We need a radio-controlled tracked mower with a petrol engine. It's for the grounds contractors and councils that buy from our catalogue, and they want nobody walking behind a mower on a steep verge. Plan on 300 a year. It's a middle-priced product: cost matters, but it has to survive daily work outdoors in wet grass and dust, and their own workshops must be able to repair it.

It has to work on banks of 25 degrees, both up and across, and do at least 4 km/h on the level. I want a cut at least 700 mm wide, with the height set from the handset anywhere between 30 and 130 mm. To fit their trailers it must stay under 1.6 m long and 1.5 m wide, and weigh no more than 350 kg. Keep it under 800 mm high so it gets beneath low branches. A tank should last an hour and a half. Any electrics run on 24 V, with no more than 3.2 kW connected apart from the engine's starter.

People will drive it into things. The middle of the nose must take a push of 2,500 N, and the front edge of the cutter housing 2,150 N at any cutting height. Blade tip speed and stopping time go by ISO 5395. If the radio drops out, the machine has to shut itself down, and I want a stop button on it as well. Engine, drive, suppliers and how we make it are up to you.

---

**What the bank asks**

The 25 degree bank sizes the drive. At the full 350 kg, the slope pulls back with 350 × 9.81 × sin 25° = 1,450 N. I allow 0.15 of the load on the ground, 470 N, for tracks in long grass. That leaves 960 N for each track. Tipping sideways isn't the problem: with the tracks 1,140 mm apart between centres, the centre of mass would have to be 570 / tan 25° = 1,220 mm up, and nothing on this machine is that high. Climbing, the rear rollers' 429 mm allow 920 mm if the centre of mass lies midway along the track; where it lies is to be found by weighing.

**Where the cutter goes**

A cutter ahead of the tracks would mow right up to a wall. But the housing is 908 mm long and the tracks 1,415 mm, so the machine would pass 2.3 m. I put the cutter between the tracks. The price is a 260 mm strip on each side that it can't reach.

The engine could stand on the frame and drive a cutter spindle by belt. When the cutter moves 100 mm in height over a belt span of some 290 mm, the belt runs 19 degrees out of line and jumps off. So the engine stands on the deck, carries the cutter on its own crankshaft, and goes up and down with it. I then have about 87 kg to lift, but no spindle, clutch or cutter belt.

That decides the track drive too. Hydrostatic pumps driven from the engine would need a belt or hoses under pressure to follow the deck. With electric motors, only cables have to follow. An alternator on the deck, driven 2:1 from the crankshaft, charges two 12 V batteries in series.

**Track drive**

The sprocket has ten teeth at the track's 72 mm pitch: 720 mm a turn, or a working radius of 115 mm. 960 N then asks 110 N m. A 1,150 W motor gives 4.8 N m at 2,300 rpm, and through a 30:1 worm reducer at 77 % that is 111 N m. So there is no margin at 350 kg; at my estimate of 300 kg the need falls to 94 N m. The 160 N m peak is there for turning. Motors with the same torque at 3,000 rpm would reach 5 km/h, but at 80 % efficiency the pair would take 2 × 1,500 / 0.8 = 3,750 W, and the brief allows 3.2 kW for everything. So I take a slower winding in the same frame. At 24 V and light load it turns at 2,800 rpm, which would be 93.3 × 0.72 × 60 = 4,030 m an hour. But long grass on the level holds the tracks back with 350 × 9.81 × 0.15 = 515 N. That asks 1.3 N m of each motor and costs some 130 rpm, which leaves 3.8 km/h. While the engine runs, the alternator's 28 V lifts the motors to about 2,800 × 28 / 24 - 130 = 3,140 rpm, or 4.5 km/h. A worm of this ratio can't be trusted to hold on a bank, so each motor has a spring brake.

The 25 mm shaft is cut down to 21 mm at its keyseats; taken as a round bar of that size, it carries 160 N m at 160,000 / 1,820 = 88 MPa. The track's pull bends it as well, so it is heat-treated 42CrMo4; its fatigue at the keyseats, with the track's tension added, has still to be worked out. The sprocket's key is worked harder: 12,800 N on 24 × 3 mm is 178 MPa, which C45 bears, as it yields at about 275 MPa in the hub's size. A flange bearing outside the reducer keeps most of the track's pull off it.

**Running gear and frame**

I buy a corded rubber track, 180 mm wide. Four road rollers a side stand 286 mm apart. On 858 mm of track, 350 kg presses the ground with about 11 kPa. Each road roller is two spun steel dishes on a turned hub, running either side of the track's guide horns. The idler's two dishes sit back to back and run between the horns, 36 mm wide in a 40 mm gap. Sealed 6204 bearings fit them all. The idler slides 45 mm on a screw for tension, and that also gives the slack to change a track. There is no suspension; at this speed the rubber has to do.

The frame is one weldment: 50 × 50 × 2.5 tube above, legs leaning out at 22 degrees, and a folded 4 mm beam over each row of rollers. Where the machine's own bolts cross a frame tube, sleeves keep its walls from being crushed; the spare holes for attachments have none.

**Lifting 87 kg without a cross shaft**

A single actuator would need a shaft across the machine to lift both sides. At the crank pivots, such a shaft would meet the engine's cylinder in front, and behind, its centre line would lie only 9 mm above the alternator's cover. So each side has its own actuator, tie bar and two bell cranks, and the control board compares their pulses and holds back whichever leads.

At the top, the links lie at 28 degrees. Half the deck, 427 N, loads them with 427 / sin 28° = 910 N. At 112 mm from the pivot that is 102 N m, and the 88 mm upper arm turns it into 1,160 N at the actuator. With friction in greased guides I expect about 1,550 N, against a rating of 2,500 N. Dry guides could take it beyond the rating, so greasing every 50 hours is a condition of the design.

Sloping links can't locate the deck. Two 25 mm rods stand on it and slide in acetal bushes on the rails, with springs that carry part of the weight. Each bush bears on a 10 mm land only, so the rod can lean slightly without jamming. The worst knock comes at the lowest cut, where the land is 192 mm above the rod's socket: 1,075 N × 192 / 1,534 mm³ = 135 MPa; with the links' own push I expect about 170 MPa. A push at the housing's corner puts 2,150 × (0.5 + 411 / 650) = 2,430 N on one rod, or 305 MPa before the links' share. Heat-treated 42CrMo4 of this size yields at about 750 MPa, so it has ample room for that.

**Cutter**

At 2,300 rpm, an 800 mm circle would give π × 0.8 × 2,300 / 60 = 96.3 m/s, and 4 rpm more would pass the 96.5 m/s limit. So the engine is governed to 2,200 rpm, which gives π × 0.8 × 2,200 / 60 = 92.2 m/s and costs some 4 % of its power. A wider cut would need a slower engine still. The two blades swing back when they hit something. Each pulls with 0.39 kg × 0.31 m × (230 /s)² = 6.4 kN, so a turned bush piloted in the carrier takes the pull, and the screw only clamps. The blades are cranked, so their edges are the lowest part of the cutter. A folded trough shuts the alternator's belt off from the grass.

**Making it**

At 300 a year, press tools and castings don't pay. Most plate and sheet is laser-cut and folded, most tube is sawn, and the pieces are MIG welded; frame, deck and box are powder coated, the wheels zinc plated. That asks for straight bends and seams a torch can reach. Dishes are spun, because they are round and need only a simple former; bearing seats are bored after welding, which would otherwise pull them out of true. Shafts, hubs and bushes are turned. Engine, alternator, motors, reducers, actuators, tracks and radio are bought.

**Cables, stop and service**

The electrics live in a sheet box over the reducers, behind the tank. Motors and actuators have plugs. Cables and the fuel hose hang in loops long enough for the deck's travel. The stop button opens the drive contactor, closes the brakes, shuts the fuel and earths the ignition; loss of radio opens the contactor and stops the engine as well.

The order is: weld and coat; bolt in the reducers, through access holes in the bearing plates, before the shafts go in; fit the wheels and the tank; build deck, engine and cutter on the bench and raise them into the frame; then guides, cranks and actuators, box and cables, and the tracks last.

**Check against the brief**

- Length about 1,450 mm, width 1,320 mm, height 682 mm over the spring rods without the handset, against 1,600, 1,500 and 800 mm: met.
- Mass: 300 kg estimated, to be weighed.
- 25 degree bank: torque met at 300 kg; at 350 kg it only just suffices on paper, so that is to be tested. The supply is limited to 60 A, so I expect full pull only up to about 2 km/h, and the alternator then takes some 40 % of the engine's power from the cutter. Turning, grip and the engine's oil supply on the bank are to be tested.
- Level speed about 4.5 km/h in long grass on the alternator's 28 V: met on paper, to be tested. On the batteries' 24 V alone it is about 3.8 km/h, short of the 4 km/h. A winding fast enough for that would take the connected load past 3.2 kW, so the buyer must be asked whether the speed with the engine off counts.
- Cut 800 mm wide, against 700 mm, and 20 to 150 mm high, set from the handset, against 30 to 130 mm: met.
- Tank: 8.3 litres, of which a 25 degree bank may strand 1.5. At about 3.5 litres an hour that is 1.9 hours; to be tested.
- 24 V: met. Connected load, by rated input: two motors take 2 × 1,150 / 0.8 = 2,875 W and two actuators 168 W, which leaves 157 W of the 3.2 kW. I expect 20 W for each motor's brake, 15 W each for contactor and fuel solenoid, and 10 W for fan and relays, 80 W in all: met on paper. What these draw is to be tested, and the brake that the crankshaft still needs must make do with the other 77 W. In use the controller holds both motors together to 60 A, or 60 × 28 = 1,680 W while charging.
- Middle of the nose: 2,500 N on a 400 mm span is 250 N m, or 75 MPa in the 42 × 3 tube. The frame's front member sees 1,250 N × 190 mm = 237 N m, or about 45 MPa at its bolt holes. Both are S235, which yields at 235 MPa: met. The swept tips are weaker and would bend from about 1,800 N.
- Front of the housing: the rods hold, as worked above; their feet, the deck plate, guide brackets and frame are to be worked out for a push at the corner, then tested.
- Tip speed: 92.2 m/s at 2,200 rpm, against 96.5 m/s: met on paper. The governor's setting is to be tested before sale. Stopping time: missed. There is no blade brake, and I expect the cutter to run on for about 12 s after the engine is cut. This must be solved before sale: the crankshaft needs a brake that a spring applies whenever the engine is cut. Its torque and its place have to be worked out, and how the crankshaft's key and the swinging blades take the sudden stop. The stopping time must then be measured, and the brake adds to the weight on the lift and, as current must hold it off, to the connected load. The model doesn't have this brake yet.
- Shutdown on radio loss, and stop button: provided, to be tested.
- Daily work in wet and dust: to be tested. Repair in the buyer's workshop: wheels, drives, actuators and cutter all unbolt; to be tried.
- Cost: not costed; quotes for 300 a year are needed before release.

design.py (build123d, millimetres) builds the pieces and their assembly, and ends with product, the parts list, where each made piece names the folder of its shop programs. Its other words: bodies: what moves as one, the first standing still; joins: how the copies of a body hold; joints: a tree, each at 0 in the pose drawn; stops: copies that meet at the end of a range; loops: pins that close a linkage; couples: gears, screws, belts and cables; rolls: how it runs on the floor; springs: their two ends; cables: drawn only; order: each copy with the way it comes from, and how far; show: about six seconds of the product at work; along: threaded on before the wire is fixed; yearly: how many are made in a year; spec: the ratings, loads, sizes and flows of such a product; drives: what moves each axis; tools: tool points with their payload. Part 1 of 4:

FILE: design.py
"""Radio-controlled tracked mower with a petrol engine on a lifting deck and electric track drives.

x points to the machine's left, y to the rear, z up. The deck stands at its highest.
"""
import math
from bisect import bisect
from collections import defaultdict
from contextlib import contextmanager
from itertools import accumulate

from build123d import *


# ---- Sheet and plate
SHEET, PLATE, LUG_T, LINK_T, HEAVY, BAR_T = 2, 4, 5, 6, 8, 10
CLEAR = {3: 3.4, 4: 4.5, 6: 6.6, 8: 9, 10: 11, 12: 13.5}  # clearance holes by thread
PITCH = {3: 0.5, 4: 0.7, 6: 1, 8: 1.25, 10: 1.5, 12: 1.75, 14: 1.5, 16: 2, 20: 2.5}  # M14 is the fuel tap's fine thread

# ---- Tracks: 180 x 72 x 42
TRACK_X, TRACK_W, TRACK_LINKS = 570, 180, 42
BELT_T, TREAD_H, CORD = 14, 14, 6.6  # CORD: the steel cords' depth under the running face
GUIDE_GAP, GUIDE_W, GUIDE_H = 40, 17, 24
RIB_W, RIB_H = 25, 8  # between the treads, over the pockets
POCKET, POCKET_FLOOR, POCKET_DEPTH = (20, 42), (17, 30), 18  # for the sprocket's teeth: across and along the track
ROLLER_R, ROLLER_PITCH, BEDDING = 68, 286, 0.8  # the weight beds the rollers in the rubber
ROLLER_Z = TREAD_H + BELT_T + ROLLER_R - BEDDING
ROLLER_Y = [(k - 1.5) * ROLLER_PITCH for k in range(4)]
IDLER_Y, IDLER_Z, IDLER_R = -600, 228, 75
TOP_Y, TOP_Z = -7, 272
DRIVE_Y, DRIVE_Z, DRIVE_R = 576, 204, 108
TEETH, TOOTH_H, TOOTH_ROOT, TOOTH_FLANK, SPROCKET_T = 10, 15, 32, 16, 15
LOOP = [(DRIVE_Y, DRIVE_Z, DRIVE_R), (TOP_Y, TOP_Z, ROLLER_R), (IDLER_Y, IDLER_Z, IDLER_R),
        (ROLLER_Y[0], ROLLER_Z + BEDDING, ROLLER_R), (ROLLER_Y[-1], ROLLER_Z + BEDDING, ROLLER_R)]

# ---- Wheels: two spun dishes welded on a hub, on two 6204 bearings
DISH_T, DISH_H, DISH_BEND, DISH_HOLE = 3, 18, 6, 60.2
HUB_D, HUB_BORE, WAIST_D, WAIST_L = 60, 41, 64, 84
BEARING_D, BEARING_OD, BEARING_W, BEARING_RING = 20, 47, 14, 28.6  # 6204
HUB_GAP, SHIM_T, AXLE_D, AXLE_TAP = 2, 1.8, 25, 25
AXLE_SEAT, HUB_SEAT = BEARING_D - 0.02, BEARING_OD - 0.02  # g6 and N7: only the ring that turns is pressed
SHOULDER_PLAY = 0.5  # behind each inner ring, so that the axle's bolts don't load the balls
AXLE_HOLE, PIVOT_HOLE, END_WASHER, LEAD_IN = 12.5, 12.3, 50, 0.8

# ---- Track frames
BEAM_W, BEAM_TOP, BEAM_END, BEAM_LOBE, BEAM_ARCH = 150, 181, 437, 36, 88
LONG_AXLE, SHORT_AXLE = BEAM_W - 2 * PLATE, 90
TOP_LUG_BASE, EYE_R = 106, 22
SLIDER, SLIDER_WALL, TAKE_UP, CASE_END_T = 40, 3, 45, 12
CASE_BORE, CASE_FRONT, CASE_REAR = SLIDER + 1.5, -BEAM_END, -218  # the tensioner's housing, with room for the slider's tolerance and coat
CASE_Z = BEAM_TOP + CASE_BORE / 2
BRIDGE_Y, BRIDGE_Z, BRIDGE_H = -486, 214, 72
SLIDER_REAR = CASE_REAR - TAKE_UP
TENSION_L = 90

# ---- Main frame
TUBE, TUBE_WALL = 50, 2.5
FRAME_X, FRAME_Z, FRAME_FRONT, FRAME_REAR, CORNER = 390, 414, -583, 405, 110
FRAME_TOP, FRAME_OUT, FRAME_IN = FRAME_Z + TUBE / 2, FRAME_X + TUBE / 2, FRAME_X - TUBE / 2
RAIL_Y, MITRE = FRAME_FRONT + CORNER, 22.5
CRUSH_D = {8: 14, 10: 16}  # sleeves where bolts pass through the tubes
WELD_PLAY = 0.2
SPARE_HOLES = (-438, -387)  # for attachments
LEG, LEG_WALL, LEG_LEAN, LEG_Y, LEG_X, LEG_TOP, NOTCH_R = 40, 2, 22, (-383, 370), 419, 432, 5  # the track may sag 30 before it meets a leg
LEG_FOOT_X, LEG_FOOT_W = (466, 536), 56
LEG_L = (LEG_TOP - BEAM_TOP - HEAVY) / math.cos(math.radians(LEG_LEAN))
LEG_HEAD_X = LEG_X - LEG / 2 / math.cos(math.radians(LEG_LEAN))  # its centre line, at the top
CROSS_Y, CROSS_Z = 410, 151  # low cross tube
SUPPORT_T, SUPPORT_OUT, ACCESS_D = 12, TRACK_X - BEAM_W / 2, 22  # the bearing plate
SUPPORT_X = SUPPORT_OUT - SUPPORT_T
MOUNT_X, MOUNT_FRONT, MOUNT_REAR = 398, LEG_Y[1] + LEG / 2, 660  # inner face and ends of the reducer plate
MOUNT_OUT = MOUNT_X + HEAVY
FENDER_W, FENDER_Z, FENDER_REAR, FENDER_LIP = 56, 278, 644, 24

# ---- Bumper and front plate
BUMPER_D, BUMPER_WALL, BUMPER_Y, BUMPER_Z = 42, 3, -720, 404
BUMPER_HALF, BUMPER_BEND, BUMPER_SWEEP, BUMPER_END = 480, 100, 45, 132
STUB_X, STUB_W, STUB_H, FLANGE_W, FLANGE_H, FLANGE_BOLTS = 200, 40, 30, 110, 60, 76
FLANGE_Y = FRAME_FRONT - TUBE / 2
SHIELD_W, SHIELD_SLOPE, SHIELD_TOP, SHIELD_FLAT = 610, 52, 514, 20

# ---- Track drive
REDUCER_HALF, WORM_DROP, REDUCER_PCD, SPIGOT_D, INPUT_Y = 56, 63, 95, 80, -95  # size 63 worm reducer
REDUCER_X, RATIO, REDUCER_HOLE = MOUNT_X - REDUCER_HALF, 30, 8.5
MOTOR, MOTOR_L, BRAKE_L, MOTOR_BOLTS, MOTOR_SHAFT = 110, 160, 32, 92, 19
UNIT_BOLTS, UNIT_T, UNIT_H = 99, 14, 35.8  # UCFL205 flange bearing
SHAFT_D, SHAFT_FIT = 25, 24.98
SHAFT_X = REDUCER_X - REDUCER_HALF - 1  # proud of the hollow hub, so that its end bolt loads no bearing
COLLAR_D, COLLAR_X = 32, SUPPORT_OUT + UNIT_H
HUB_X, HUB_L, HUB_BOSS, HUB_FLANGE, HUB_PILOT, HUB_PCD = 538, 42, 48, 128, 50, 104
SEAT_END, SPLIT_PIN_X, SHAFT_END = HUB_X + HUB_L - 2, 599, 606
KEY_W, KEY_H, KEY_DEPTH, KEY_HUB = 8, 7, 4, 3.3  # DIN 6885
KEYS = ((REDUCER_X, 50), (HUB_X + 20, 32))  # middle and length

# ---- Deck
DECK_TOP, DECK_HALF, DECK_LOW, ENGINE_Y = 249, 420, 145, -100
RAMP = (50, 30)  # the side walls' front corners ride up on a mound
DECK_R, DECK_FRONT, DECK_REAR, RIM_H, WALL_H = 650, -558, 350, 30, 100
RIM_HALF = DECK_HALF - 2 * PLATE - 0.5
RIM_ANGLE = math.degrees(math.asin(RIM_HALF / DECK_R))
SKIRT_H, SKIRT_FLAPS, SLIT_H, SLIT_W, STRIP_H = 111, 8, 78, 4, 26
SKIRT_BOLT_DROP, SKIRT_BOLTS = 15, [(k - 8) * 4.6 for k in range(17)]
ENGINE_PCD, ENGINE_PILOT = 254, 90  # the engine's foot
DYNAMO_Y, DYNAMO_BOLTS, DYNAMO_HOLE = 186, 116, 88
DYNAMO_SLIDE = (-19, 25)  # forward to fit the belt, back to tighten it
COVER_W, COVER_L, COVER_H, COVER_FOOT, COVER_BOLTS = 204, 168, 156, 26, (234, 120)

# ---- Cutter and belt
CRANK_D, CRANK_KEY, CRANK_SHOULDER, CRANK_TIP = 25.4, 6.35, 234, 169  # 1 inch crankshaft
BELT_Z, BELT_W, BELT_H, BELT_ABOVE, PULLEY_D, SMALL_PULLEY_D, BELT_ANGLE = 224, 13, 8, 3.3, 150, 75, 40  # section A
PULLEY_T, GROOVE_DEPTH, GROOVE_W = 20, 13, 11  # ISO 4183 A; GROOVE_W: at the pitch line
GROOVE_ANGLE = {PULLEY_D: 38, SMALL_PULLEY_D: 34}  # ISO 4183 A, by pitch diameter
GUARD_HALF, GUARD_FOOT, GUARD_H, GUARD_Y, GUARD_HOLE, GUARD_BOLT_Y = 103, 130, 44, (-210, 290), 54, -150  # the belt's guard; GUARD_HALF: inside
CARRIER_Z, CARRIER_W, BLADE_AT, CUT_R, BLADE_W, BEVEL = 166, 80, 240, 400, 60, 30
BOSS_D, BOSS_FLANGE, BOSS_PILOT, BOSS_BOLTS, BOSS_FLANGE_T = 46, 100, 40, 76, 14
BOSS_PILOT_L = BAR_T + 0.5  # proud of the carrier, so that the crankshaft's bolt draws on the hub
BOSS_L = CRANK_SHOULDER - PULLEY_T - CARRIER_Z - BAR_T
BLADE_L = math.sqrt(CUT_R ** 2 - BLADE_W ** 2 / 4) - BLADE_AT
BLADE_T, BLADE_EDGE, BLADE_LAND, BLADE_HOLE = 5, 78, 0.5, 24.5
BLADE_KNEE, BLADE_DROP, BLADE_SLANT, BLADE_BEND = 42, 11, 20, 15  # cranked, so that the edge is the lowest part of the cutter
JOURNAL_D, JOURNAL_L, JOURNAL_COLLAR, JOURNAL_COLLAR_T = 24, BLADE_T + 0.8, 38, 6  # the blade's bush
JOURNAL_PILOT, JOURNAL_PILOT_L, COUNTERSINK = 16, 9, 26.9  # for an ISO 10642 M12 head

# ---- Lift
PIVOT_Y, PIVOT_D, SLEEVE_D, SLEEVE_L, SLEEVE_PROUD, CRANK_BUSH = (-310, 173), 16, 24, 55, 3, 22
SLEEVE_BORE = PIVOT_D + 0.3
LIFT_X = FRAME_OUT + SLEEVE_PROUD + HEAVY / 2
UPPER, LOWER, LUG_AT = (-25, 88), (115, -66), (-10, -132)  # from the pivot: tie pin, link bolt, deck lug
LINK_L, LINK_R = math.dist(LOWER, LUG_AT), 17
BUSH_D, BUSH_L, BUSH_FLANGE, BUSH_FLANGE_T, BUSH_BORE, BUSH_HOLE = 18, LINK_T + 0.8, 26, 2, 12.2, 18.5
LINK_X = LIFT_X - HEAVY / 2 - BUSH_FLANGE_T - BUSH_L / 2
TIE_W, TIE_H, TIE_WALL, TIE_SLOT, TIE_SLOT_L, PIN_HOLE = 20, 30, 2, 10, 34, 10.3
TIE_L, TIE_Z = PIVOT_Y[1] - PIVOT_Y[0], FRAME_Z + UPPER[1]
EYE_Y, EYE_Z, POST_Y, POST_Z, POST_GAP, POST_FOOT = -88, 569, 303, 579, 26, 394
ACTUATOR_L = math.hypot(POST_Y - EYE_Y, POST_Z - EYE_Z)
ACTUATOR_TILT = math.degrees(math.atan2(POST_Z - EYE_Z, POST_Y - EYE_Y))
STROKE = 71  # between the actuators' limit switches, as set: it takes the cut from 150 to 20
ROD_X, ROD_Y, ROD_D, ROD_SEAT, ROD_TOP, ROD_THREAD = 325, -90, 25, 652, 682, 20
FOOT_W, FOOT_L, FOOT_BOLTS = 60, 240, 180
ROD_Z, SOCKET_D, SOCKET_BORE, SOCKET_H = DECK_TOP + BAR_T, 45, ROD_D + 0.2, 50  # the rod is bolted down in a socket on its foot
BRACKET_TOP, BRACKET_H, BRACKET_L, BRACKET_BOLTS = 444, 74, 110, (74, 24)
GUIDE_D, GUIDE_HOLE, GUIDE_L, GUIDE_FLANGE, GUIDE_FLANGE_T = 35, 35.3, 80, 46, 4
GUIDE_BORE, GUIDE_RELIEF, GUIDE_LAND = ROD_D + 0.6, 29.5, 10  # only a short land bears, so the rod may lean 1.8 degrees and can't jam
CIRCLIP_GROOVE, CIRCLIP_T, CIRCLIP_DROP = (33, 1.6), 1.5, BRACKET_H + 0.2  # DIN 471, 35
SPRING_OD, SPRING_WIRE, SPRING_COILS, SPRING_FREE = 36, 3, 16, 228
SPRING_Z = BRACKET_TOP + GUIDE_FLANGE_T
SPRING_L = ROD_SEAT - SPRING_Z

# ---- Rear box
BOX_HALF, BOX_FRONT, BOX_REAR, BOX_FLOOR, BOX_SKIRT = MOUNT_OUT + 2, 406, 629, 324, 299  # BOX_HALF: inside, clear of the reducer plates
BOX_TOP, BOX_RIDGE, BOX_EAVE, LID_LAP = 538, 508, 456, 34
BOX_LUG, BOX_SLOT = 30, 13  # tapped lugs under slots in the floor
BOX_BOLTS = [(s * (MOUNT_X - BOX_LUG / 2), y) for s in (1, -1) for y in (535, 600)]
SEAL_W, SEAL_T, SEAL_GAP, SEAL_STOP = 10, 6, 4, 14  # the lid's foam tape is squeezed to the gap; the side plates' last 14 stop the lid
TAB_W, TAB_DROP, TAB_L = 160, 18, 20  # the lid's finger tab
FLOOR = BOX_FLOOR + SHEET
LID_SLOPE = math.degrees(math.atan2(BOX_TOP - BOX_EAVE, BOX_REAR - BOX_RIDGE))
HINGE_D, HINGE_BORE, KNUCKLE_L, KNUCKLE_PITCH, HINGE_X = 13, 6.2, 20, 21, 220
HINGE_Y, HINGE_Z = BOX_FRONT - HINGE_D / 2, BOX_TOP - HINGE_D / 2
TONGUE_W, LID_OPEN = 360, 110  # the tongue meets the front wall and stops the lid
TONGUE_L = HINGE_D / 2 / math.tan(math.radians(LID_OPEN - 90) / 2)
LATCH_Z = BOX_EAVE - 20
STRUT_L, STRUT_STROKE, STRUT_ROD, STRUT_TUBE, STRUT_BODY = 185, 60, 6, 15, 90  # the lid's gas spring
STRUT_PIN, STRUT_EYE, STRUT_T, STRUT_END = 6.1, 12, 6, 16
STRUT_X, STRUT_LUG, STRUT_FORK = -HINGE_X, 31.5, STRUT_T + 1
STRUT_TOP, STRUT_FOOT = (HINGE_Y + 19, BOX_TOP - STRUT_LUG), (BOX_FRONT + SHEET + STRUT_LUG, 377.5)  # 131 apart shut, 182 open
STOP_X, ISOLATOR_X, SWITCH_DOWN, SWITCH_HOLE = -290, -10, 80, 22.3  # 22 mm panel holes, down the slope from the ridge
FAN_AT, FAN_BOLTS, FILTER_AT, FILTER_BOLTS = (478, 403), 71.5, (466, 400), 82.5
FILTER_T, MAT, MAT_T = 6, 82, 3
RECEIVER_AT, RECEIVER_BOLTS, RECEIVER_COVER = (468, 504), 48, (64, 26)
DRAINS = ((-383, 568), (383, 568))  # in the floor
AERIAL_X, AERIAL_Z, AERIAL_D = 380, 390, 12  # on the rear wall, as the steel box would screen it
GLAND, GLAND_NUT = (32, 36, 35, 9, 21), (41, 7)  # thread, flats, height, thread length and bore; the lock nut's flats and height
PLUG_SEAT, PLUG_THREAD, PLUG_L = 4, 8, {16: 22, 28: 30}  # screw-locked round plugs by thread
LIFT_SOCKETS, LIFT_SOCKET = ((-350, 494), (350, 494)), (16, 20, 12)  # in the front wall: x, z; thread, flats and length inside
DECK_GLANDS = ((-255, 360), (255, 360))  # M32 in the front wall
FLOOR_GLANDS = ((-222, 490), (222, 490))  # M32: x, y
BATTERY, BATTERY_X, BATTERY_Y, TRAY_L, TRAY_H = (181, 77, 167), 94, 476, 398, 20  # 12 V 20 Ah blocks
BATTERY_TOP, TIES = FLOOR + SHEET + BATTERY[2], (-2 * BATTERY_X, 0, 2 * BATTERY_X)
# Units on the floor of the box: middle, size, and the spacing of their screws along x and y
UNITS = {"Controller": ((0, 574), (190, 90, 52), (204, 70)), "Breaker": ((345, 570), (46, 62, 44), (0, 76)),
         "Charge breaker": ((317, 501), (62, 44, 44), (76, 0)),
         "Contactor": ((283, 575), (50, 56, 62), (0, 70)), "Bus bar": ((183, 588), (110, 64, 30), (124, 0))}
BOARD_AT, BOARD, BOARD_T, STANDOFF_L = (-250, 570), (190, 100), 1.6, 10
BOARD_HOLES = [(x, y) for x in (-90, -30, 30, 90) for y in (-45, 45)]
BOARD_SCREWS = [(BOARD_AT[0] + x, BOARD_AT[1] + y) for x, y in BOARD_HOLES]

# ---- Tank
TANK_W, TANK_FRONT, TANK_REAR, TANK_LOW, TANK_TOP = 620, 283, FRAME_REAR - TUBE, 379, 581
TANK_D, TANK_H = TANK_REAR - TANK_FRONT, TANK_TOP - TANK_LOW
FILLER_X, FILLER_Y, FILLER_HOLE, NECK_D, NECK_THREAD, NECK_H = 262, 317, 36, 48, 45, 36
OUTLET_HOLE, OUTLET_D, OUTLET_L, TAP_THREAD = 16, 24, 12, 14  # in the middle, so that it feeds on a bank either way
EAR_X, EAR_W = 130, 40
DIAMOND, DIAMOND_PITCH, DIAMOND_Z, BEAD_W, BEAD_H, BEAD_GAP = 62, 88, 488, 3, 2.5, 11
HANDSET_X, HANDSET = -80, (228, 42, 114)

UP = (Align.CENTER, Align.CENTER, Align.MIN)
CUT = Mode.SUBTRACT
X, Y, Z = Vector(1, 0, 0), Vector(0, 1, 0), Vector(0, 0, 1)


# ======================================================================== Drawing helpers
def polar(r, degrees, about=(0, 0)):
    return about[0] + r * math.cos(math.radians(degrees)), about[1] + r * math.sin(math.radians(degrees))


def grid(du, dv, about=(0, 0)):
    """The corners of a rectangle of holes; two if one spacing is 0."""
    return sorted({(about[0] + i * du / 2, about[1] + j * dv / 2) for i in (-1, 1) for j in (-1, 1)})


def outline(*corners):
    """A face through corners (u, v) or (u, v, radius)."""
    if sum(a[0] * b[1] - a[1] * b[0] for a, b in zip(corners, corners[1:] + corners[:1])) < 0:
        corners = corners[::-1]
    points, runs, edges = [Vector(c[0], c[1]) for c in corners], [], []
    for k, (corner, p) in enumerate(zip(corners, points)):
        a, b = (points[k - 1] - p).normalized(), (points[(k + 1) % len(points)] - p).normalized()
        r, half = corner[2] if len(corner) > 2 else 0, math.radians(a.get_angle(b)) / 2
        back = r / math.tan(half)
        runs.append((p + a * back, p + (a + b).normalized() * (r / math.sin(half) - r), p + b * back) if r else (p,))
    for run, after in zip(runs, runs[1:] + runs[:1]):
        if len(run) == 3:
            edges.append(Edge.make_three_point_arc(*run))
        if (after[0] - run[-1]).length > 1e-6:
            edges.append(Edge.make_line(run[-1], after[0]))
    return Face(Wire(edges))


def wraps(circles):
    """For each circle (u, v, r) of an anticlockwise loop: where a taut line meets it and how far it wraps, in degrees."""
    leave = [math.degrees(math.atan2(b[1] - a[1], b[0] - a[0]) - math.acos((a[2] - b[2]) / math.dist(a[:2], b[:2])))
             for a, b in zip(circles, circles[1:] + circles[:1])]
    return [(leave[k - 1], (leave[k] - leave[k - 1]) % 360 - 360 * (c[2] < 0)) for k, c in enumerate(circles)]


def around(*circles):
    """The face inside a taut line round circles (u, v, r), anticlockwise; r = 0 is a corner, a negative r a hollow."""
    runs = [[Vector(*polar(c[2], start + f * wrap, c)) for f in (0, 0.5, 1)] for c, (start, wrap) in zip(circles, wraps(circles))]
    edges = []
    for c, run, after in zip(circles, runs, runs[1:] + runs[:1]):
        if c[2]:
            edges.append(Edge.make_three_point_arc(*run))
        edges.append(Edge.make_line(run[2], after[0]))
    return Face(Wire(edges))


def folded(line, t, r):
    """The section of a sheet with one face along line and its thickness to the left; r is the inside radius of the bends."""
    points = [Vector(*p) for p in line]
    ways = [(b - a).normalized() for a, b in zip(points, points[1:])]
    near, far = [], []
    for p, a, b in zip(points, ways[:1] + ways, ways + ways[-1:]):
        q, turn = p + Vector(0, 0, 1).cross(a + b) * (t / (1 + a.dot(b))), a.cross(b).Z
        near.append((p.X, p.Y, (r + t * (turn > 0)) * (abs(turn) > 1e-6)))
        far.append((q.X, q.Y, (r + t * (turn < 0)) * (abs(turn) > 1e-6)))
    return outline(*near, *far[::-1])


def plate(face, t, *holes):
    """A plate in the YZ plane, t thick about x = 0, with holes (y, z, d)."""
    with BuildPart() as part:
        with BuildSketch(Plane.YZ):
            add(face)
            for y, z, d in holes:
                with Locations((y, z)):
                    Circle(d / 2, mode=CUT)
        extrude(amount=t / 2, both=True)
    return part.part


def turned(profile):
    """A solid of revolution about z, from its corners (diameter, z) or (diameter, z, radius)."""
    with BuildPart() as part:
        with BuildSketch(Plane.XZ):
            add(outline(*[(c[0] / 2, *c[1:]) for c in profile]))
        revolve(axis=Axis.Z)
    return part.part


def ring(bore, outside, length):
    return turned([(bore, 0), (outside, 0), (outside, length), (bore, length)])


def tube(w, h, wall, length, start=0.0, end=0.0):
    """Hollow section along z from 0, with corners of twice the wall; start and end are mitres that rise toward +x."""
    a, b = (w * math.tan(math.radians(m)) for m in (start, end))
    with BuildPart() as part:
        with BuildSketch(Plane.XY.offset(-w)):
            RectangleRounded(w, h, 2 * wall)
            RectangleRounded(w - 2 * wall, h - 2 * wall, wall, mode=CUT)
        extrude(amount=length + 2 * w)
        with BuildSketch(Plane.XZ):
            add(outline((-w, -a), (w, a), (w, length + b), (-w, length - b)))
        extrude(amount=h, both=True, mode=Mode.INTERSECT)
    return part.part


def block(x, y, z, r=0.0, axis=Axis.Z, edge=0.0):
    """A box between the limits x, y and z; r rounds the edges along axis, edge those at its far end."""
    with BuildPart() as part:
        with Locations((sum(x) / 2, sum(y) / 2, sum(z) / 2)):
            Box(abs(x[1] - x[0]), abs(y[1] - y[0]), abs(z[1] - z[0]))
        if r:
            fillet(part.edges().filter_by(axis), r)
        if edge:
            fillet(part.edges().group_by(axis)[-1], edge)
    return part.part


def rod(d, start, end):
    """A cylinder from point to point."""
    run = Vector(end) - Vector(start)
    return Solid.make_cylinder(d / 2, run.length, Plane(origin=start, z_dir=run))


def taper(low, high, h):
    """A frustum between two rectangles (u0, u1, v0, v1), the second h above the first."""
    return Solid.make_loft([Wire.make_polygon([(r[0], r[2], z), (r[1], r[2], z), (r[1], r[3], z), (r[0], r[3], z)])
                            for r, z in ((low, 0), (high, h))], ruled=True)


def section(y, x0, x1, z0, z1, n):
    """A flat-bottomed hood's outline across y; n is 2 for an ellipse, 6 for nearly square."""
    turns = [k * math.pi / 400 for k in range(401)]
    fine = [Vector((x0 + x1) / 2 + (x1 - x0) / 2 * math.copysign(abs(math.cos(t)) ** (2 / n), math.cos(t)), y,
                   z0 + (z1 - z0) * (math.sin(t) ** (2 / n) if 0 < k < 400 else 0)) for k, t in enumerate(turns)]
    run = [0, *accumulate((b - a).length for a, b in zip(fine, fine[1:]))]
    spots = [(bisect(run, s := run[-1] * k / 20) - 1, s) for k in range(1, 20)]
    points = [fine[0], *(fine[i] + (fine[i + 1] - fine[i]) * ((s - run[i]) / (run[i + 1] - run[i])) for i, s in spots), fine[-1]]
    ways = [Vector(0, 0, way * run[-1] / 20) for way in (1, -1)]
    return Wire([Edge.make_spline(points, ways, parameters=list(range(21)), scale=False), Edge.make_line(fine[-1], fine[0])])


def hood(rows, count=24):
    """A smooth solid through rows (y, x0, x1, z0, z1, n), lofted at even steps on curves that don't overshoot them."""
    steps = [math.hypot(b[0] - a[0], max(abs(v - u) for u, v in zip(a[1:5], b[1:5]))) for a, b in zip(rows, rows[1:])]
    rates = [[(v - u) / h for u, v in zip(a, b)] for a, b, h in zip(rows, rows[1:], steps)]
    slopes = [rates[0], *([2 * p * q / (p + q) if p * q > 0 else 0 for p, q in zip(a, b)] for a, b in zip(rates, rates[1:])), rates[-1]]
    wires = []
    for i in range(count):
        s, k = i * sum(steps) / (count - 1), 0
        while k < len(steps) - 1 and s > steps[k]:
            s, k = s - steps[k], k + 1
        t, h = s / steps[k], steps[k]
        wires.append(section(*[(1 + 2 * t) * (1 - t) ** 2 * a + t * (1 - t) ** 2 * h * p + t * t * (3 - 2 * t) * b + t * t * (t - 1) * h * q
                               for a, b, p, q in zip(rows[k], rows[k + 1], slopes[k], slopes[k + 1])]))
    return Solid.make_loft(wires)


# ======================================================================== Main frame
RAIL_HOLES = [(0, y - RAIL_Y, SLEEVE_D + WELD_PLAY) for y in PIVOT_Y] + [(v, y - RAIL_Y, CRUSH_D[8] + WELD_PLAY) for y, v in grid(*BRACKET_BOLTS, (ROD_Y, 0))]
RAIL_L, FRONT_L, CORNER_L = FRAME_REAR - RAIL_Y, 2 * (FRAME_X - CORNER), CORNER * math.sqrt(2)
FRONT_HOLES = [FRONT_L / 2 + s * STUB_X + k * FLANGE_BOLTS / 2 for s in (-1, 1) for k in (-1, 1)]
REAR_HOLES = [FRAME_IN + s * EAR_X for s in (-1, 1)]


def make_rail():
    """The right rail is the left one turned over."""
    with BuildPart() as rail:
        add(tube(TUBE, TUBE, TUBE_WALL, RAIL_L, start=-MITRE))
        add([rod(d, (-TUBE, v, z), (TUBE, v, z)) for v, z, d in RAIL_HOLES], mode=CUT)
        add([rod(CLEAR[8], (0, -TUBE, y - RAIL_Y), (0, TUBE, y - RAIL_Y)) for y in SPARE_HOLES], mode=CUT)
    return rail.part


def make_frame_corner():
    return tube(TUBE, TUBE, TUBE_WALL, CORNER_L, -MITRE, MITRE)


def make_front_member():
    with BuildPart() as member:
        add(tube(TUBE, TUBE, TUBE_WALL, FRONT_L, -MITRE, MITRE))
        add([rod(CRUSH_D[10] + WELD_PLAY, (-TUBE, 0, z), (TUBE, 0, z)) for z in FRONT_HOLES], mode=CUT)
    return member.part


def make_rear_member():
    with BuildPart() as member:
        add(tube(TUBE, TUBE, TUBE_WALL, 2 * FRAME_IN))
        add([rod(CRUSH_D[8] + WELD_PLAY, (-TUBE, 0, z), (TUBE, 0, z)) for z in REAR_HOLES], mode=CUT)  # for the tank
    return member.part


def make_small_crush_sleeve():
    return ring(CLEAR[8], CRUSH_D[8], TUBE)


def make_large_crush_sleeve():
    return ring(CLEAR[10], CRUSH_D[10], TUBE)


def make_cross_tube():
    return tube(TUBE, TUBE, TUBE_WALL, 2 * SUPPORT_X)


def leg_point(x, z):
    """A point of the frame's cross-section in the leg's own x and z, which runs down from its head."""
    a, dx, dz = math.radians(LEG_LEAN), x - LEG_HEAD_X, z - LEG_TOP
    return dx * math.cos(a) + dz * math.sin(a), dx * math.sin(a) - dz * math.cos(a)


def make_leg():
    """Notched to sit against the side and the underside of the rail."""
    low = FRAME_Z - TUBE / 2
    with BuildPart() as leg:
        add(tube(LEG, LEG, LEG_WALL, LEG_L, LEG_LEAN, LEG_LEAN))
        with BuildSketch(Plane.XZ):
            add(outline((*leg_point(FRAME_OUT, low), NOTCH_R), leg_point(FRAME_OUT, FRAME_TOP), leg_point(FRAME_IN, FRAME_TOP), leg_point(FRAME_IN, low)))
        extrude(amount=LEG, both=True, mode=CUT)
    return leg.part


def make_leg_foot():
    """Origin on its inner edge."""
    with BuildPart() as foot:
        with BuildSketch():
            RectangleRounded(LEG_FOOT_X[1] - LEG_FOOT_X[0], LEG_FOOT_W, 5, align=(Align.MIN, Align.CENTER))
        extrude(amount=HEAVY)
    return foot.part


def make_pivot_sleeve():
    c, bore = LEAD_IN, SLEEVE_BORE
    return turned([(bore + 2 * c, 0), (SLEEVE_D - 2 * c, 0), (SLEEVE_D, c), (SLEEVE_D, SLEEVE_L - c), (SLEEVE_D - 2 * c, SLEEVE_L),
                   (bore + 2 * c, SLEEVE_L), (bore, SLEEVE_L - c), (bore, c)])


def make_inner_post():
    foot = FRAME_TOP - POST_Z
    return plate(around((0, 0, 16), (-35, foot, 0), (32, foot, 0)), LUG_T, (0, 0, PIN_HOLE))


def make_outer_post():
    knee, foot = FRAME_TOP - POST_Z, POST_FOOT - POST_Z
    return plate(around((0, 0, 16), (-30, knee, 5), (-20, foot + 5, 5), (20, foot + 5, 5), (27, knee, 5)), LUG_T, (0, 0, PIN_HOLE))


POST_PACK = (LIFT_X + POST_GAP / 2 - FRAME_OUT, 30, 36)


def make_post_packer():
    with BuildPart() as packer:
        Box(*POST_PACK, align=UP)
    return packer.part


REDUCER_BOLTS = [polar(REDUCER_PCD / 2, a) for a in range(45, 360, 90)]


def make_reducer_plate():
    """Origin on the drive shaft. Bolt circle and spigot are those of a size 63 worm reducer's side face."""
    y0, y1, y2 = (y - DRIVE_Y for y in (MOUNT_FRONT, CROSS_Y + TUBE / 2, MOUNT_REAR))
    z0, z1, z2 = (z - DRIVE_Z for z in (CROSS_Z - TUBE / 2, CROSS_Z + TUBE / 2, BOX_FLOOR))
    face = outline((y0, z1), (y1, z1), (y1, z0), (y2, z0, 20), (y2, z2 - 30, 10), (BOX_REAR - DRIVE_Y, z2, 10), (y0, z2, 5))
    return plate(face, HEAVY, (0, 0, SPIGOT_D + 0.3), *[(*p, REDUCER_HOLE) for p in REDUCER_BOLTS])


def make_box_lug():
    with BuildPart() as lug:
        Box(BOX_LUG, BOX_LUG, HEAVY, align=UP)
        Cylinder(8 / 2, HEAVY, align=UP, mode=CUT)  # tapped M8
    return lug.part


def make_bearing_plate():
    """Origin on the drive shaft. Tapped M12 for a UCFL205 unit; a driver reaches the reducer's bolts through the four large holes"""
    face = outline((-204, -82, 5), (-96, -82, 20), (48, -56, 20), (72, -30, 15), (72, 30, 15), (48, 56, 20), (-48, 56, 20), (-131, -24, 20), (-204, -24, 5))
    return plate(face, SUPPORT_T, (0, 0, 36), *[(*p, 12) for p in grid(UNIT_BOLTS, 0)], *[(*p, ACCESS_D) for p in REDUCER_BOLTS])


def make_fender():
    length = FENDER_REAR - MOUNT_FRONT
    return plate(folded([(0, 0), (length, 0), (length, FENDER_LIP)], PLATE, PLATE), FENDER_W)


# ======================================================================== Bumper
BUMPER_KNEE = polar(BUMPER_BEND, BUMPER_SWEEP - 90, (BUMPER_HALF, BUMPER_BEND))
BUMPER_TIP = polar(BUMPER_END, BUMPER_SWEEP, BUMPER_KNEE)
COPE_Z = FLANGE_Y - HEAVY - BUMPER_Y
STUB_L = COPE_Z - 14


def make_bumper():
    (kx, ky), (tx, ty) = BUMPER_KNEE, BUMPER_TIP
    with BuildPart() as bumper:
        with BuildLine() as path:
            end = Line((-tx, ty), (-kx, ky))
            RadiusArc((-kx, ky), (-BUMPER_HALF, 0), -BUMPER_BEND)
            Line((-BUMPER_HALF, 0), (BUMPER_HALF, 0))
            RadiusArc((BUMPER_HALF, 0), (kx, ky), -BUMPER_BEND)
            Line((kx, ky), (tx, ty))
        with BuildSketch(Plane(origin=end @ 0, z_dir=end % 0)):
            Circle(BUMPER_D / 2)
            Circle(BUMPER_D / 2 - BUMPER_WALL, mode=CUT)
        sweep(path=path.wire())
    return bumper.part


def make_bumper_cap():
    with BuildPart() as cap:
        Cylinder(BUMPER_D / 2 - 0.5, SHEET, align=UP)
    return cap.part


def make_bumper_stub():
    """Coped to the bumper tube."""
    with BuildPart() as stub:
        add(tube(STUB_H, STUB_W, SHEET, STUB_L))
        add(rod(BUMPER_D, (0, -STUB_W, COPE_Z), (0, STUB_W, COPE_Z)), mode=CUT)
    return stub.part


def make_bumper_flange():
    """Origin between its bolts."""
    w, top = FLANGE_W / 2, TUBE / 2
    face = outline((-w, top, 6), (-w, top - FLANGE_H, 6), (w, top - FLANGE_H, 6), (w, top, 6))
    return plate(face, HEAVY, *[(y, z, CLEAR[10]) for y, z in grid(FLANGE_BOLTS, 0)])


def make_front_plate():
    """Origin on the bumper's axis. The slope lies on the tube, the back rests on the flanges."""
    top, touch = SHIELD_TOP - BUMPER_Z, polar(BUMPER_D / 2 + SHEET, 90 + SHIELD_SLOPE)
    crest = touch[0] + (top - touch[1]) / math.tan(math.radians(SHIELD_SLOPE))
    back = (FLANGE_Y - HEAVY / 2 - BUMPER_Y, FRAME_TOP - BUMPER_Z + 0.8)
    return plate(folded([back, (crest + SHIELD_FLAT, top), (crest, top), polar(-4, SHIELD_SLOPE, touch)], SHEET, SHEET), SHIELD_W)


# ======================================================================== Track frames and wheels
def make_track_beam():
    """Origin midway between the road rollers' axles."""
    w, top, arch = BEAM_W / 2, BEAM_TOP - ROLLER_Z, 150
    lobes = [(ROLLER_Y[0], 0, BEAM_LOBE)]
    for y in ROLLER_Y[1:]:
        lobes += [(y - ROLLER_PITCH / 2, BEAM_ARCH - ROLLER_Z - arch, -arch), (y, 0, BEAM_LOBE)]
    with BuildPart() as beam:
        with BuildSketch(Plane.XZ):
            add(folded([(w, -2 * BEAM_LOBE), (w, top), (-w, top), (-w, -2 * BEAM_LOBE)], PLATE, PLATE))
        extrude(amount=BEAM_END + 2 * BEAM_LOBE, both=True)
        with BuildSketch(Plane.YZ):
            add(around(*lobes, (BEAM_END, top - 3 * PLATE, 0), (-BEAM_END, top - 3 * PLATE, 0)))
            with Locations((0, top - PLATE)):
                Rectangle(2 * BEAM_END, 4 * PLATE)
            with Locations(*[(y, 0) for y in ROLLER_Y]):
                Circle(AXLE_HOLE / 2, mode=CUT)
        extrude(amount=BEAM_W, both=True, mode=Mode.INTERSECT)
    return beam.part


def make_top_roller_lug():
    foot = BEAM_TOP - TOP_Z
    return plate(around((0, 0, EYE_R), (-TOP_LUG_BASE / 2, foot, 0), (TOP_LUG_BASE / 2, foot, 0)), LUG_T, (0, 0, AXLE_HOLE))


def make_tensioner_case():
    """A channel over the slider, which runs on the beam; origin on the slider's axis, which is x."""
    h = CASE_BORE / 2
    return plate(folded([(-h, -h), (-h, h), (h, h), (h, -h)], PLATE, PLATE), CASE_REAR - CASE_FRONT)


def square(side, r):
    return outline(*[(u * side / 2, v * side / 2, r) for u, v in ((-1, -1), (1, -1), (1, 1), (-1, 1))])


def make_tensioner_end():
    low, h = -CASE_BORE / 2, CASE_BORE / 2 + PLATE - 1
    return plate(outline((-h, low), (h, low), (h, h, 2 * PLATE - 1), (-h, h, 2 * PLATE - 1)), CASE_END_T, (0, 0, 12))


SLIDER_L = SLIDER_REAR - HEAVY - BRIDGE_Y


def make_slider():
    return tube(SLIDER, SLIDER, SLIDER_WALL, SLIDER_L)


def make_slider_end():
    return plate(square(SLIDER - 3, 5), HEAVY)


def make_fork_bridge():
    w, h = SHORT_AXLE / 2, BRIDGE_H / 2
    return plate(outline((-w, -h), (w, -h), (w, h), (-w, h)), HEAVY)


def make_fork_cheek():
    """Origin on the idler's axle."""
    y, z = BRIDGE_Y - IDLER_Y - 2, BRIDGE_Z - IDLER_Z
    return plate(around((0, 0, EYE_R + 2), (y - 3, z - BRIDGE_H / 2 + 3, 3), (y - 3, z + BRIDGE_H / 2 - 3, 3)), LUG_T, (0, 0, AXLE_HOLE))


def dish(r):
    d, t = 2 * r, DISH_T
    return turned([(DISH_HOLE, 0), (d, 0, DISH_BEND + t), (d, DISH_H), (d - 2 * t, DISH_H), (d - 2 * t, t, DISH_BEND), (DISH_HOLE, t)])


def make_roller_dish():
    return dish(ROLLER_R)


def make_idler_dish():
    return dish(IDLER_R)


def hub_half(axle, waist):
    """One end of a wheel hub, from the middle: the outside out to the face, and the bore back in."""
    h, c = axle / 2 - HUB_GAP, LEAD_IN
    outside = [(WAIST_D, WAIST_L / 2), (HUB_D, WAIST_L / 2)] * waist + [(HUB_D, h - c), (HUB_D - 2 * c, h)]
    return outside, [(HUB_SEAT + 2 * c, h), (HUB_SEAT, h - c), (HUB_SEAT, h - BEARING_W), (HUB_BORE, h - BEARING_W)]


def both_ends(outside, inside):
    half = outside + inside
    return half + [(d, -z) for d, z in half[::-1]]


def make_roller_hub():
    return turned(both_ends(*hub_half(LONG_AXLE, True)))


def make_wheel_hub():
    return turned(both_ends(*hub_half(SHORT_AXLE, False)))


def axle_half(length):
    h, shoulder, c = length / 2, length / 2 - HUB_GAP - BEARING_W - SHOULDER_PLAY, LEAD_IN
    return [(AXLE_D, shoulder), (AXLE_SEAT, shoulder), (AXLE_SEAT, h - c), (AXLE_SEAT - 2 * c, h)]


def tapped_end(d, face, depth, way=1):
    """Corners of a tapped hole in the end of a turned piece, with the tap drill's run-out and point."""
    core, floor = d - PITCH[d], depth + 3 * PITCH[d]
    return [(d, face), (d, face - way * depth), (core, face - way * depth), (core, face - way * floor), (0, face - way * (floor + 0.18 * core))]


def make_roller_axle():
    return turned(both_ends(axle_half(LONG_AXLE), tapped_end(12, LONG_AXLE / 2, AXLE_TAP)))


def make_wheel_axle():
    return turned(both_ends(axle_half(SHORT_AXLE), tapped_end(12, SHORT_AXLE / 2, AXLE_TAP)))


SPROCKET_BOLTS = [polar(HUB_PCD / 2, a) for a in range(45, 360, 90)]


def make_sprocket():
    flank = lambda z: TOOTH_ROOT / 2 - z * math.tan(math.radians(TOOTH_FLANK))
    with BuildPart() as sprocket:
        with BuildSketch():
            Circle(DRIVE_R)
            with PolarLocations(DRIVE_R, TEETH):
                add(outline((-4, -flank(-4)), (TOOTH_H, -flank(TOOTH_H), 4), (TOOTH_H, flank(TOOTH_H), 4), (-4, flank(-4))))
            Circle(HUB_PILOT / 2 + 0.15, mode=CUT)
            with Locations(*SPROCKET_BOLTS):
                Circle(CLEAR[10] / 2, mode=CUT)
        extrude(amount=SPROCKET_T / 2, both=True)
    return sprocket.part


HUB_FACE = TRACK_X - SPROCKET_T / 2 - HUB_X
HUB_INNER = [(HUB_BOSS - 2 * LEAD_IN, 0), (HUB_BOSS, LEAD_IN), (HUB_BOSS, HUB_FACE - BAR_T), (HUB_FLANGE, HUB_FACE - BAR_T)]
HUB_OUTER = [(HUB_FLANGE, HUB_FACE), (HUB_PILOT, HUB_FACE), (HUB_PILOT, HUB_L - LEAD_IN), (HUB_PILOT - 2 * LEAD_IN, HUB_L)]


def keyed(profile, bore, length, key, depth):
    """A turned hub with a chamfered bore and a keyway toward +x."""
    c = LEAD_IN
    with BuildPart() as hub:
        add(turned(profile + [(bore + 2 * c, length), (bore, length - c), (bore, c), (bore + 2 * c, 0)]))
        add(block((0, bore / 2 + depth), (-key / 2, key / 2), (0, length)), mode=CUT)
    return hub.part


def make_sprocket_hub():
    with BuildPart() as hub:
        add(keyed(HUB_INNER + HUB_OUTER, SHAFT_D, HUB_L, KEY_W, KEY_HUB))
        with Locations(*SPROCKET_BOLTS):
            Cylinder(CLEAR[10] / 2, HUB_L, align=UP, mode=CUT)
    return hub.part


SHAFT_INNER = [(SHAFT_FIT - 2 * LEAD_IN, 0), (SHAFT_FIT, LEAD_IN), (SHAFT_FIT, COLLAR_X - SHAFT_X), (COLLAR_D, COLLAR_X - SHAFT_X)]
SHAFT_OUTER = [(d, x - SHAFT_X) for d, x in ((COLLAR_D, HUB_X), (SHAFT_FIT, HUB_X), (SHAFT_FIT, SEAT_END - LEAD_IN), (SHAFT_FIT - 2 * LEAD_IN, SEAT_END),
                                             (16, SEAT_END), (16, SHAFT_END - 1.5), (13, SHAFT_END))]
RELIEF, SPLIT_HOLE = (13, 3), 4  # diameter and width behind the M16 thread


def make_drive_shaft():
    seat = SEAT_END - SHAFT_X
    with BuildPart() as shaft:
        add(turned(SHAFT_INNER + SHAFT_OUTER + [(0, SHAFT_END - SHAFT_X)] + tapped_end(12, 0, AXLE_TAP, -1)[::-1]))
        add(ring(RELIEF[0], 20, RELIEF[1]).moved(Pos(0, 0, seat)), mode=CUT)
        for x, length in KEYS:
            with BuildSketch(Plane.YZ.offset(SHAFT_D / 2 - KEY_DEPTH)):
                with Locations((0, x - SHAFT_X)):
                    SlotOverall(length, KEY_W, rotation=90)
            extrude(amount=KEY_H, mode=CUT)
        add(rod(SPLIT_HOLE, (0, -16, SPLIT_PIN_X - SHAFT_X), (0, 16, SPLIT_PIN_X - SHAFT_X)), mode=CUT)
    return shaft.part


# ======================================================================== Deck and cutter
COVER_SCREWS = grid(*COVER_BOLTS, (0, DYNAMO_Y - ENGINE_Y))  # they hold the belt's guard too
GUARD_SCREWS = grid(COVER_BOLTS[0], 0, (0, GUARD_BOLT_Y - ENGINE_Y))
CLINCH, STANDOFF_HOLE = {4: (5.4, 7.9, 2), 6: (8.7, 11, 4)}, 4.2  # clinch nuts by thread: hole, body, height


def make_deck():
    """Origin on the crankshaft, in the top face."""
    w, low, rise = DECK_HALF, DECK_LOW - DECK_TOP, DECK_R * (1 - math.cos(math.radians(RIM_ANGLE)))
    front, rear, slide_l = DECK_FRONT - ENGINE_Y, DECK_REAR - ENGINE_Y, DYNAMO_SLIDE[1] - DYNAMO_SLIDE[0]
    with BuildPart() as deck:
        with BuildSketch(Plane.XZ):
            add(folded([(w, low), (w, 0), (-w, 0), (-w, low)], PLATE, PLATE))
        extrude(amount=DECK_R, both=True)
        with BuildSketch():
            Rectangle(2 * RIM_HALF, 2 * DECK_R)
            for y in (front + DECK_R, rear - DECK_R):
                with Locations((0, y)):
                    Circle(DECK_R, mode=Mode.INTERSECT)
            with Locations((0, (front + rear) / 2)):
                Rectangle(2 * w + 2, rear - front - 2 * rise)
            Circle(ENGINE_PILOT / 2 + 0.2, mode=CUT)
            with PolarLocations(ENGINE_PCD / 2, 4, 45):
                Circle(CLEAR[10] / 2, mode=CUT)
            with Locations(*grid(2 * ROD_X, 0, (0, ROD_Y - ENGINE_Y))):
                Circle(CLEAR[12] / 2, mode=CUT)
                with Locations(*grid(0, FOOT_BOLTS)):
                    Circle(CLEAR[10] / 2, mode=CUT)
            with Locations((0, DYNAMO_Y - ENGINE_Y + sum(DYNAMO_SLIDE) / 2)):
                SlotCenterToCenter(slide_l, DYNAMO_HOLE, rotation=90, mode=CUT)
                with GridLocations(DYNAMO_BOLTS, DYNAMO_BOLTS, 2, 2):
                    SlotCenterToCenter(slide_l, CLEAR[8], rotation=90, mode=CUT)
            with Locations(*COVER_SCREWS):
                Circle(CLEAR[6] / 2, mode=CUT)
            with Locations(*GUARD_SCREWS):
                Circle(CLINCH[6][0] / 2, mode=CUT)
        extrude(amount=DECK_TOP, both=True, mode=Mode.INTERSECT)
        with BuildSketch(Plane.YZ):
            add(outline((front + rise, low), (front + rise + RAMP[0], low), (front + rise, low + RAMP[1])))
        extrude(amount=w, both=True, mode=CUT)
    return deck.part


def make_belt_guard():
    """A trough under the belt and both pulleys. Origin on the crankshaft, in the deck's underside"""
    w, low = GUARD_HALF, SHEET - GUARD_H
    with BuildPart() as guard:
        with BuildSketch(Plane.XZ.offset(ENGINE_Y - GUARD_Y[1])):
            add(folded([(GUARD_FOOT, 0), (w, 0), (w, low), (-w, low), (-w, 0), (-GUARD_FOOT, 0)], SHEET, SHEET))
        extrude(amount=GUARD_Y[1] - GUARD_Y[0])
        with BuildSketch():
            Circle(GUARD_HOLE / 2)
            with Locations(*COVER_SCREWS, *GUARD_SCREWS):
                Circle(CLEAR[6] / 2)
        extrude(amount=-GUARD_H, mode=CUT)
    return guard.part


def make_guard_end():
    w = GUARD_HALF + SHEET
    return plate(outline((-w, 0), (-w, -GUARD_H, 2 * SHEET), (w, -GUARD_H, 2 * SHEET), (w, 0)), SHEET)


def band(inner, t, drop, height, bolted=True):
    """A strip rolled about z, bulging toward -y; its top edge lies drop under z = 0, the deck's underside."""
    with BuildPart() as strip:
        with BuildSketch(Plane.XZ.rotated((0, 0, -90 - RIM_ANGLE))):
            with Locations((inner + t / 2, -drop - height / 2)):
                Rectangle(t, height)
        revolve(axis=Axis.Z, revolution_arc=2 * RIM_ANGLE)
        if bolted:
            add([rod(CLEAR[6], (*polar(inner - t, a - 90), -SKIRT_BOLT_DROP), (*polar(inner + 2 * t, a - 90), -SKIRT_BOLT_DROP)) for a in SKIRT_BOLTS], mode=CUT)
    return strip.part


def make_front_rim():
    return band(DECK_R - PLATE, PLATE, 0, RIM_H)


def make_rear_wall():
    return band(DECK_R - PLATE, PLATE, 0, WALL_H, bolted=False)


SLITS = [(2 * k / SKIRT_FLAPS - 1) * RIM_ANGLE for k in range(1, SKIRT_FLAPS)]


def make_skirt():
    with BuildPart() as skirt:
        add(band(DECK_R, PLATE, 0, SKIRT_H))
        with Locations(*[Location((*polar(DECK_R, a - 90), -SKIRT_H), (0, 0, a)) for a in SLITS]):
            Box(SLIT_W, 4 * PLATE, SLIT_H, align=UP, mode=CUT)
    return skirt.part


def make_skirt_strip():
    return band(DECK_R + PLATE, SHEET, SKIRT_BOLT_DROP - STRIP_H / 2, STRIP_H)


def make_deck_lug():
    foot = DECK_TOP - FRAME_Z - LUG_AT[1]
    return plate(around((0, 0, LINK_R), (-28, foot, 0), (28, foot, 0)), LINK_T, (0, 0, PIVOT_HOLE))


def make_alternator_cover():
    w, foot = COVER_W / 2, COVER_W / 2 + COVER_FOOT
    with BuildPart() as cover:
        with BuildSketch(Plane.XZ):
            add(folded([(-foot, 0), (SHEET - w, 0), (SHEET - w, COVER_H - SHEET), (w - SHEET, COVER_H - SHEET), (w - SHEET, 0), (foot, 0)], SHEET, SHEET))
        extrude(amount=COVER_L / 2, both=True)
        with BuildSketch(Plane.YZ):
            with Locations((0, 0.55 * COVER_H)):
                with GridLocations(20, 0, 7, 1):
                    SlotOverall(90, 8, rotation=90)
        extrude(amount=COVER_W, both=True, mode=CUT)
        with GridLocations(*COVER_BOLTS, 2, 2):
            Cylinder(CLEAR[6] / 2, SHEET, align=UP, mode=CUT)
    return cover.part

def vee(pitch_d, z):
    """Corners of a section A groove at height z, from below."""
    rim, flank = pitch_d + 2 * BELT_ABOVE, math.tan(math.radians(GROOVE_ANGLE[pitch_d] / 2))
    half = GROOVE_W / 2 + BELT_ABOVE * flank
    root = half - GROOVE_DEPTH * flank
    return [(rim, z - half), (rim - 2 * GROOVE_DEPTH, z - root), (rim - 2 * GROOVE_DEPTH, z + root), (rim, z + half)]


PULLEY_RIM = PULLEY_D + 2 * BELT_ABOVE


def make_engine_pulley():
    c = LEAD_IN
    profile = [(PULLEY_RIM - 2 * c, 0), (PULLEY_RIM, c), *vee(PULLEY_D, PULLEY_T / 2), (PULLEY_RIM, PULLEY_T - c), (PULLEY_RIM - 2 * c, PULLEY_T)]
    return keyed(profile, CRANK_D, PULLEY_T, CRANK_KEY, CRANK_KEY / 2)


BOSS_LOWER = [(BOSS_PILOT - 2 * LEAD_IN, 0), (BOSS_PILOT, LEAD_IN), (BOSS_PILOT, BOSS_PILOT_L), (BOSS_FLANGE, BOSS_PILOT_L)]
BOSS_UPPER = [(d, z + BOSS_PILOT_L) for d, z in ((BOSS_FLANGE, BOSS_FLANGE_T), (BOSS_D, BOSS_FLANGE_T), (BOSS_D, BOSS_L - LEAD_IN), (BOSS_D - 2 * LEAD_IN, BOSS_L))]


def make_cutter_hub():
    with BuildPart() as hub:
        add(keyed(BOSS_LOWER + BOSS_UPPER, CRANK_D, BOSS_PILOT_L + BOSS_L, CRANK_KEY, CRANK_KEY / 2))
        with Locations(*grid(0, BOSS_BOLTS)):
            Cylinder(10 / 2, BOSS_L, align=UP, mode=CUT)  # tapped M10
    return hub.part


def make_blade_carrier():
    with BuildPart() as carrier:
        with BuildSketch():
            add(around((0, -BLADE_AT, BLADE_W / 2), (0, 0, CARRIER_W / 2), (0, BLADE_AT, BLADE_W / 2), (0, 0, CARRIER_W / 2)))
            Circle(BOSS_PILOT / 2 + 0.15, mode=CUT)
            with Locations(*grid(0, BOSS_BOLTS)):
                Circle(CLEAR[10] / 2, mode=CUT)
            with Locations(*grid(0, 2 * BLADE_AT)):
                Circle(JOURNAL_PILOT / 2, mode=CUT)
        extrude(amount=BAR_T)
    return carrier.part


def make_end_washer():
    with BuildPart() as washer:
        with BuildSketch():
            Circle(END_WASHER / 2)
            Circle(AXLE_HOLE / 2, mode=CUT)
        extrude(amount=HEAVY)
    return washer.part


def blade_blank():
    """Origin on the pivot, in the underside of the root."""
    ankle = BLADE_KNEE + BLADE_DROP / math.tan(math.radians(BLADE_SLANT))
    with BuildPart() as blank:
        add(plate(folded([(-BLADE_W, 0), (BLADE_KNEE, 0), (ankle, -BLADE_DROP), (BLADE_L, -BLADE_DROP)], BLADE_T, BLADE_BEND), BLADE_W))
        with BuildSketch():
            add(outline((-BLADE_W / 2, BLADE_L), *[(s * BLADE_W / 2, -BLADE_W / 2, BLADE_W / 2) for s in (-1, 1)], (BLADE_W / 2, BLADE_L)))
            Circle(BLADE_HOLE / 2, mode=CUT)
        extrude(amount=BLADE_W, both=True, mode=Mode.INTERSECT)
    return blank.part


def make_blade():
    """Swings back on impact; both edges are ground"""
    land, rise = BLADE_LAND - BLADE_DROP, BLADE_W / 2 * math.tan(math.radians(BEVEL))
    with BuildPart() as blade:
        add(blade_blank())
        with BuildSketch(Plane.XZ.offset(-BLADE_L)):
            for s in (-1, 1):
                add(outline((s * BLADE_W / 2, land), (s * BLADE_W / 2, land + rise), (0, land + rise)))
        extrude(amount=BLADE_EDGE, mode=CUT)
    return blade.part


JOURNAL_TOP = JOURNAL_COLLAR_T + JOURNAL_L
JOURNAL_END, JOURNAL_FIT = JOURNAL_TOP + JOURNAL_PILOT_L, JOURNAL_PILOT - 0.05
JOURNAL_FACE = [(JOURNAL_COLLAR - 4, 0), (JOURNAL_COLLAR, 2)]
JOURNAL_OUTSIDE = [(JOURNAL_COLLAR, JOURNAL_COLLAR_T), (JOURNAL_D, JOURNAL_COLLAR_T), (JOURNAL_D, JOURNAL_TOP - 0.4), (JOURNAL_D - 0.8, JOURNAL_TOP),
                   (JOURNAL_FIT, JOURNAL_TOP), (JOURNAL_FIT, JOURNAL_END - 0.5), (JOURNAL_FIT - 1, JOURNAL_END)]
JOURNAL_MOUTH = [(COUNTERSINK, 0), (BUSH_BORE, (COUNTERSINK - BUSH_BORE) / 2)]


def make_blade_bush():
    """The blade hangs on its collar, in which the screw's head is sunk; its pilot takes the blade's pull into the carrier"""
    return turned([*JOURNAL_FACE, *JOURNAL_OUTSIDE, (BUSH_BORE, JOURNAL_END), *JOURNAL_MOUTH[::-1]])


# ======================================================================== Lift
def make_crank():
    face = around((0, 0, 33), (*LOWER, LINK_R + 1), (78, 52, -66), (*UPPER, 11))
    return plate(face, HEAVY, (0, 0, CRANK_BUSH), (*LOWER, PIVOT_HOLE), (*UPPER, PIN_HOLE))


def make_deck_link():
    return plate(around((0, 0, LINK_R), (LINK_L, 0, LINK_R)), LINK_T, (0, 0, BUSH_HOLE), (LINK_L, 0, BUSH_HOLE))


BUSH_OUTSIDE = [(BUSH_FLANGE, 0), (BUSH_FLANGE, BUSH_FLANGE_T), (BUSH_D, BUSH_FLANGE_T), (BUSH_D, BUSH_FLANGE_T + BUSH_L - 0.4), (BUSH_D - 0.8, BUSH_FLANGE_T + BUSH_L)]


def make_pivot_bush():
    """The bolt clamps the bush; the link stays free on it"""
    return turned([(BUSH_BORE, 0), *BUSH_OUTSIDE, (BUSH_BORE, BUSH_FLANGE_T + BUSH_L)])


def make_tie_bar():
    """Origin on the front pin; its underside, toward -x, is slotted for the cranks."""
    with BuildPart() as bar:
        add(tube(TIE_H, TIE_W, TIE_WALL, TIE_L + TIE_H).moved(Pos(0, 0, -TIE_H / 2)))
        for z, way in ((0, -1), (TIE_L, 1)):
            add(rod(PIN_HOLE, (0, -TIE_W, z), (0, TIE_W, z)), mode=CUT)
            with BuildSketch(Plane.YZ.offset(-TIE_H / 2)):
                with Locations((0, z + way * TIE_W)):
                    SlotOverall(2 * (TIE_SLOT_L + TIE_W), TIE_SLOT, rotation=90)
            extrude(amount=TIE_WALL, mode=CUT)
    return bar.part


def make_tie_lug():
    foot = TIE_Z - EYE_Z
    return plate(around((0, 0, 16), (-21, foot + 3, 3), (21, foot + 3, 3)), LUG_T, (0, 0, PIN_HOLE))


def make_guide_bracket():
    """Origin on the rod's axis, in the top face; the web lies toward +x."""
    web, nose, bolt_z = FRAME_IN - ROD_X, 28, FRAME_Z - BRACKET_TOP
    with BuildPart() as bracket:
        with BuildSketch(Plane.XZ):
            add(folded([(-nose, -BRACKET_H), (web, -BRACKET_H), (web, 0), (-nose, 0)], PLATE, PLATE))
        extrude(amount=BRACKET_L / 2, both=True)
        with BuildSketch():
            add(around((0, 0, nose - 1), (web - 4 * PLATE, -BRACKET_L / 2, 0), (web + 1, -BRACKET_L / 2, 0), (web + 1, BRACKET_L / 2, 0), (web - 4 * PLATE, BRACKET_L / 2, 0)))
            Circle(GUIDE_HOLE / 2, mode=CUT)
        extrude(amount=-BRACKET_H, mode=Mode.INTERSECT)
        add([rod(CLEAR[8], (web - PLATE, y, z), (web, y, z)) for y, z in grid(*BRACKET_BOLTS, (0, bolt_z))], mode=CUT)
    return bracket.part


GUIDE_END, GROOVE_AT = GUIDE_L + GUIDE_FLANGE_T, GUIDE_FLANGE_T + CIRCLIP_DROP
GUIDE_OUTSIDE = [(GUIDE_FLANGE, 0), (GUIDE_FLANGE, GUIDE_FLANGE_T), (GUIDE_D, GUIDE_FLANGE_T), (GUIDE_D, GUIDE_END - LEAD_IN), (GUIDE_D - 2 * LEAD_IN, GUIDE_END)]
GUIDE_MOUTH = [(GUIDE_RELIEF, 0), (GUIDE_RELIEF, GUIDE_END - GUIDE_LAND - 5), (GUIDE_BORE, GUIDE_END - GUIDE_LAND - LEAD_IN)]
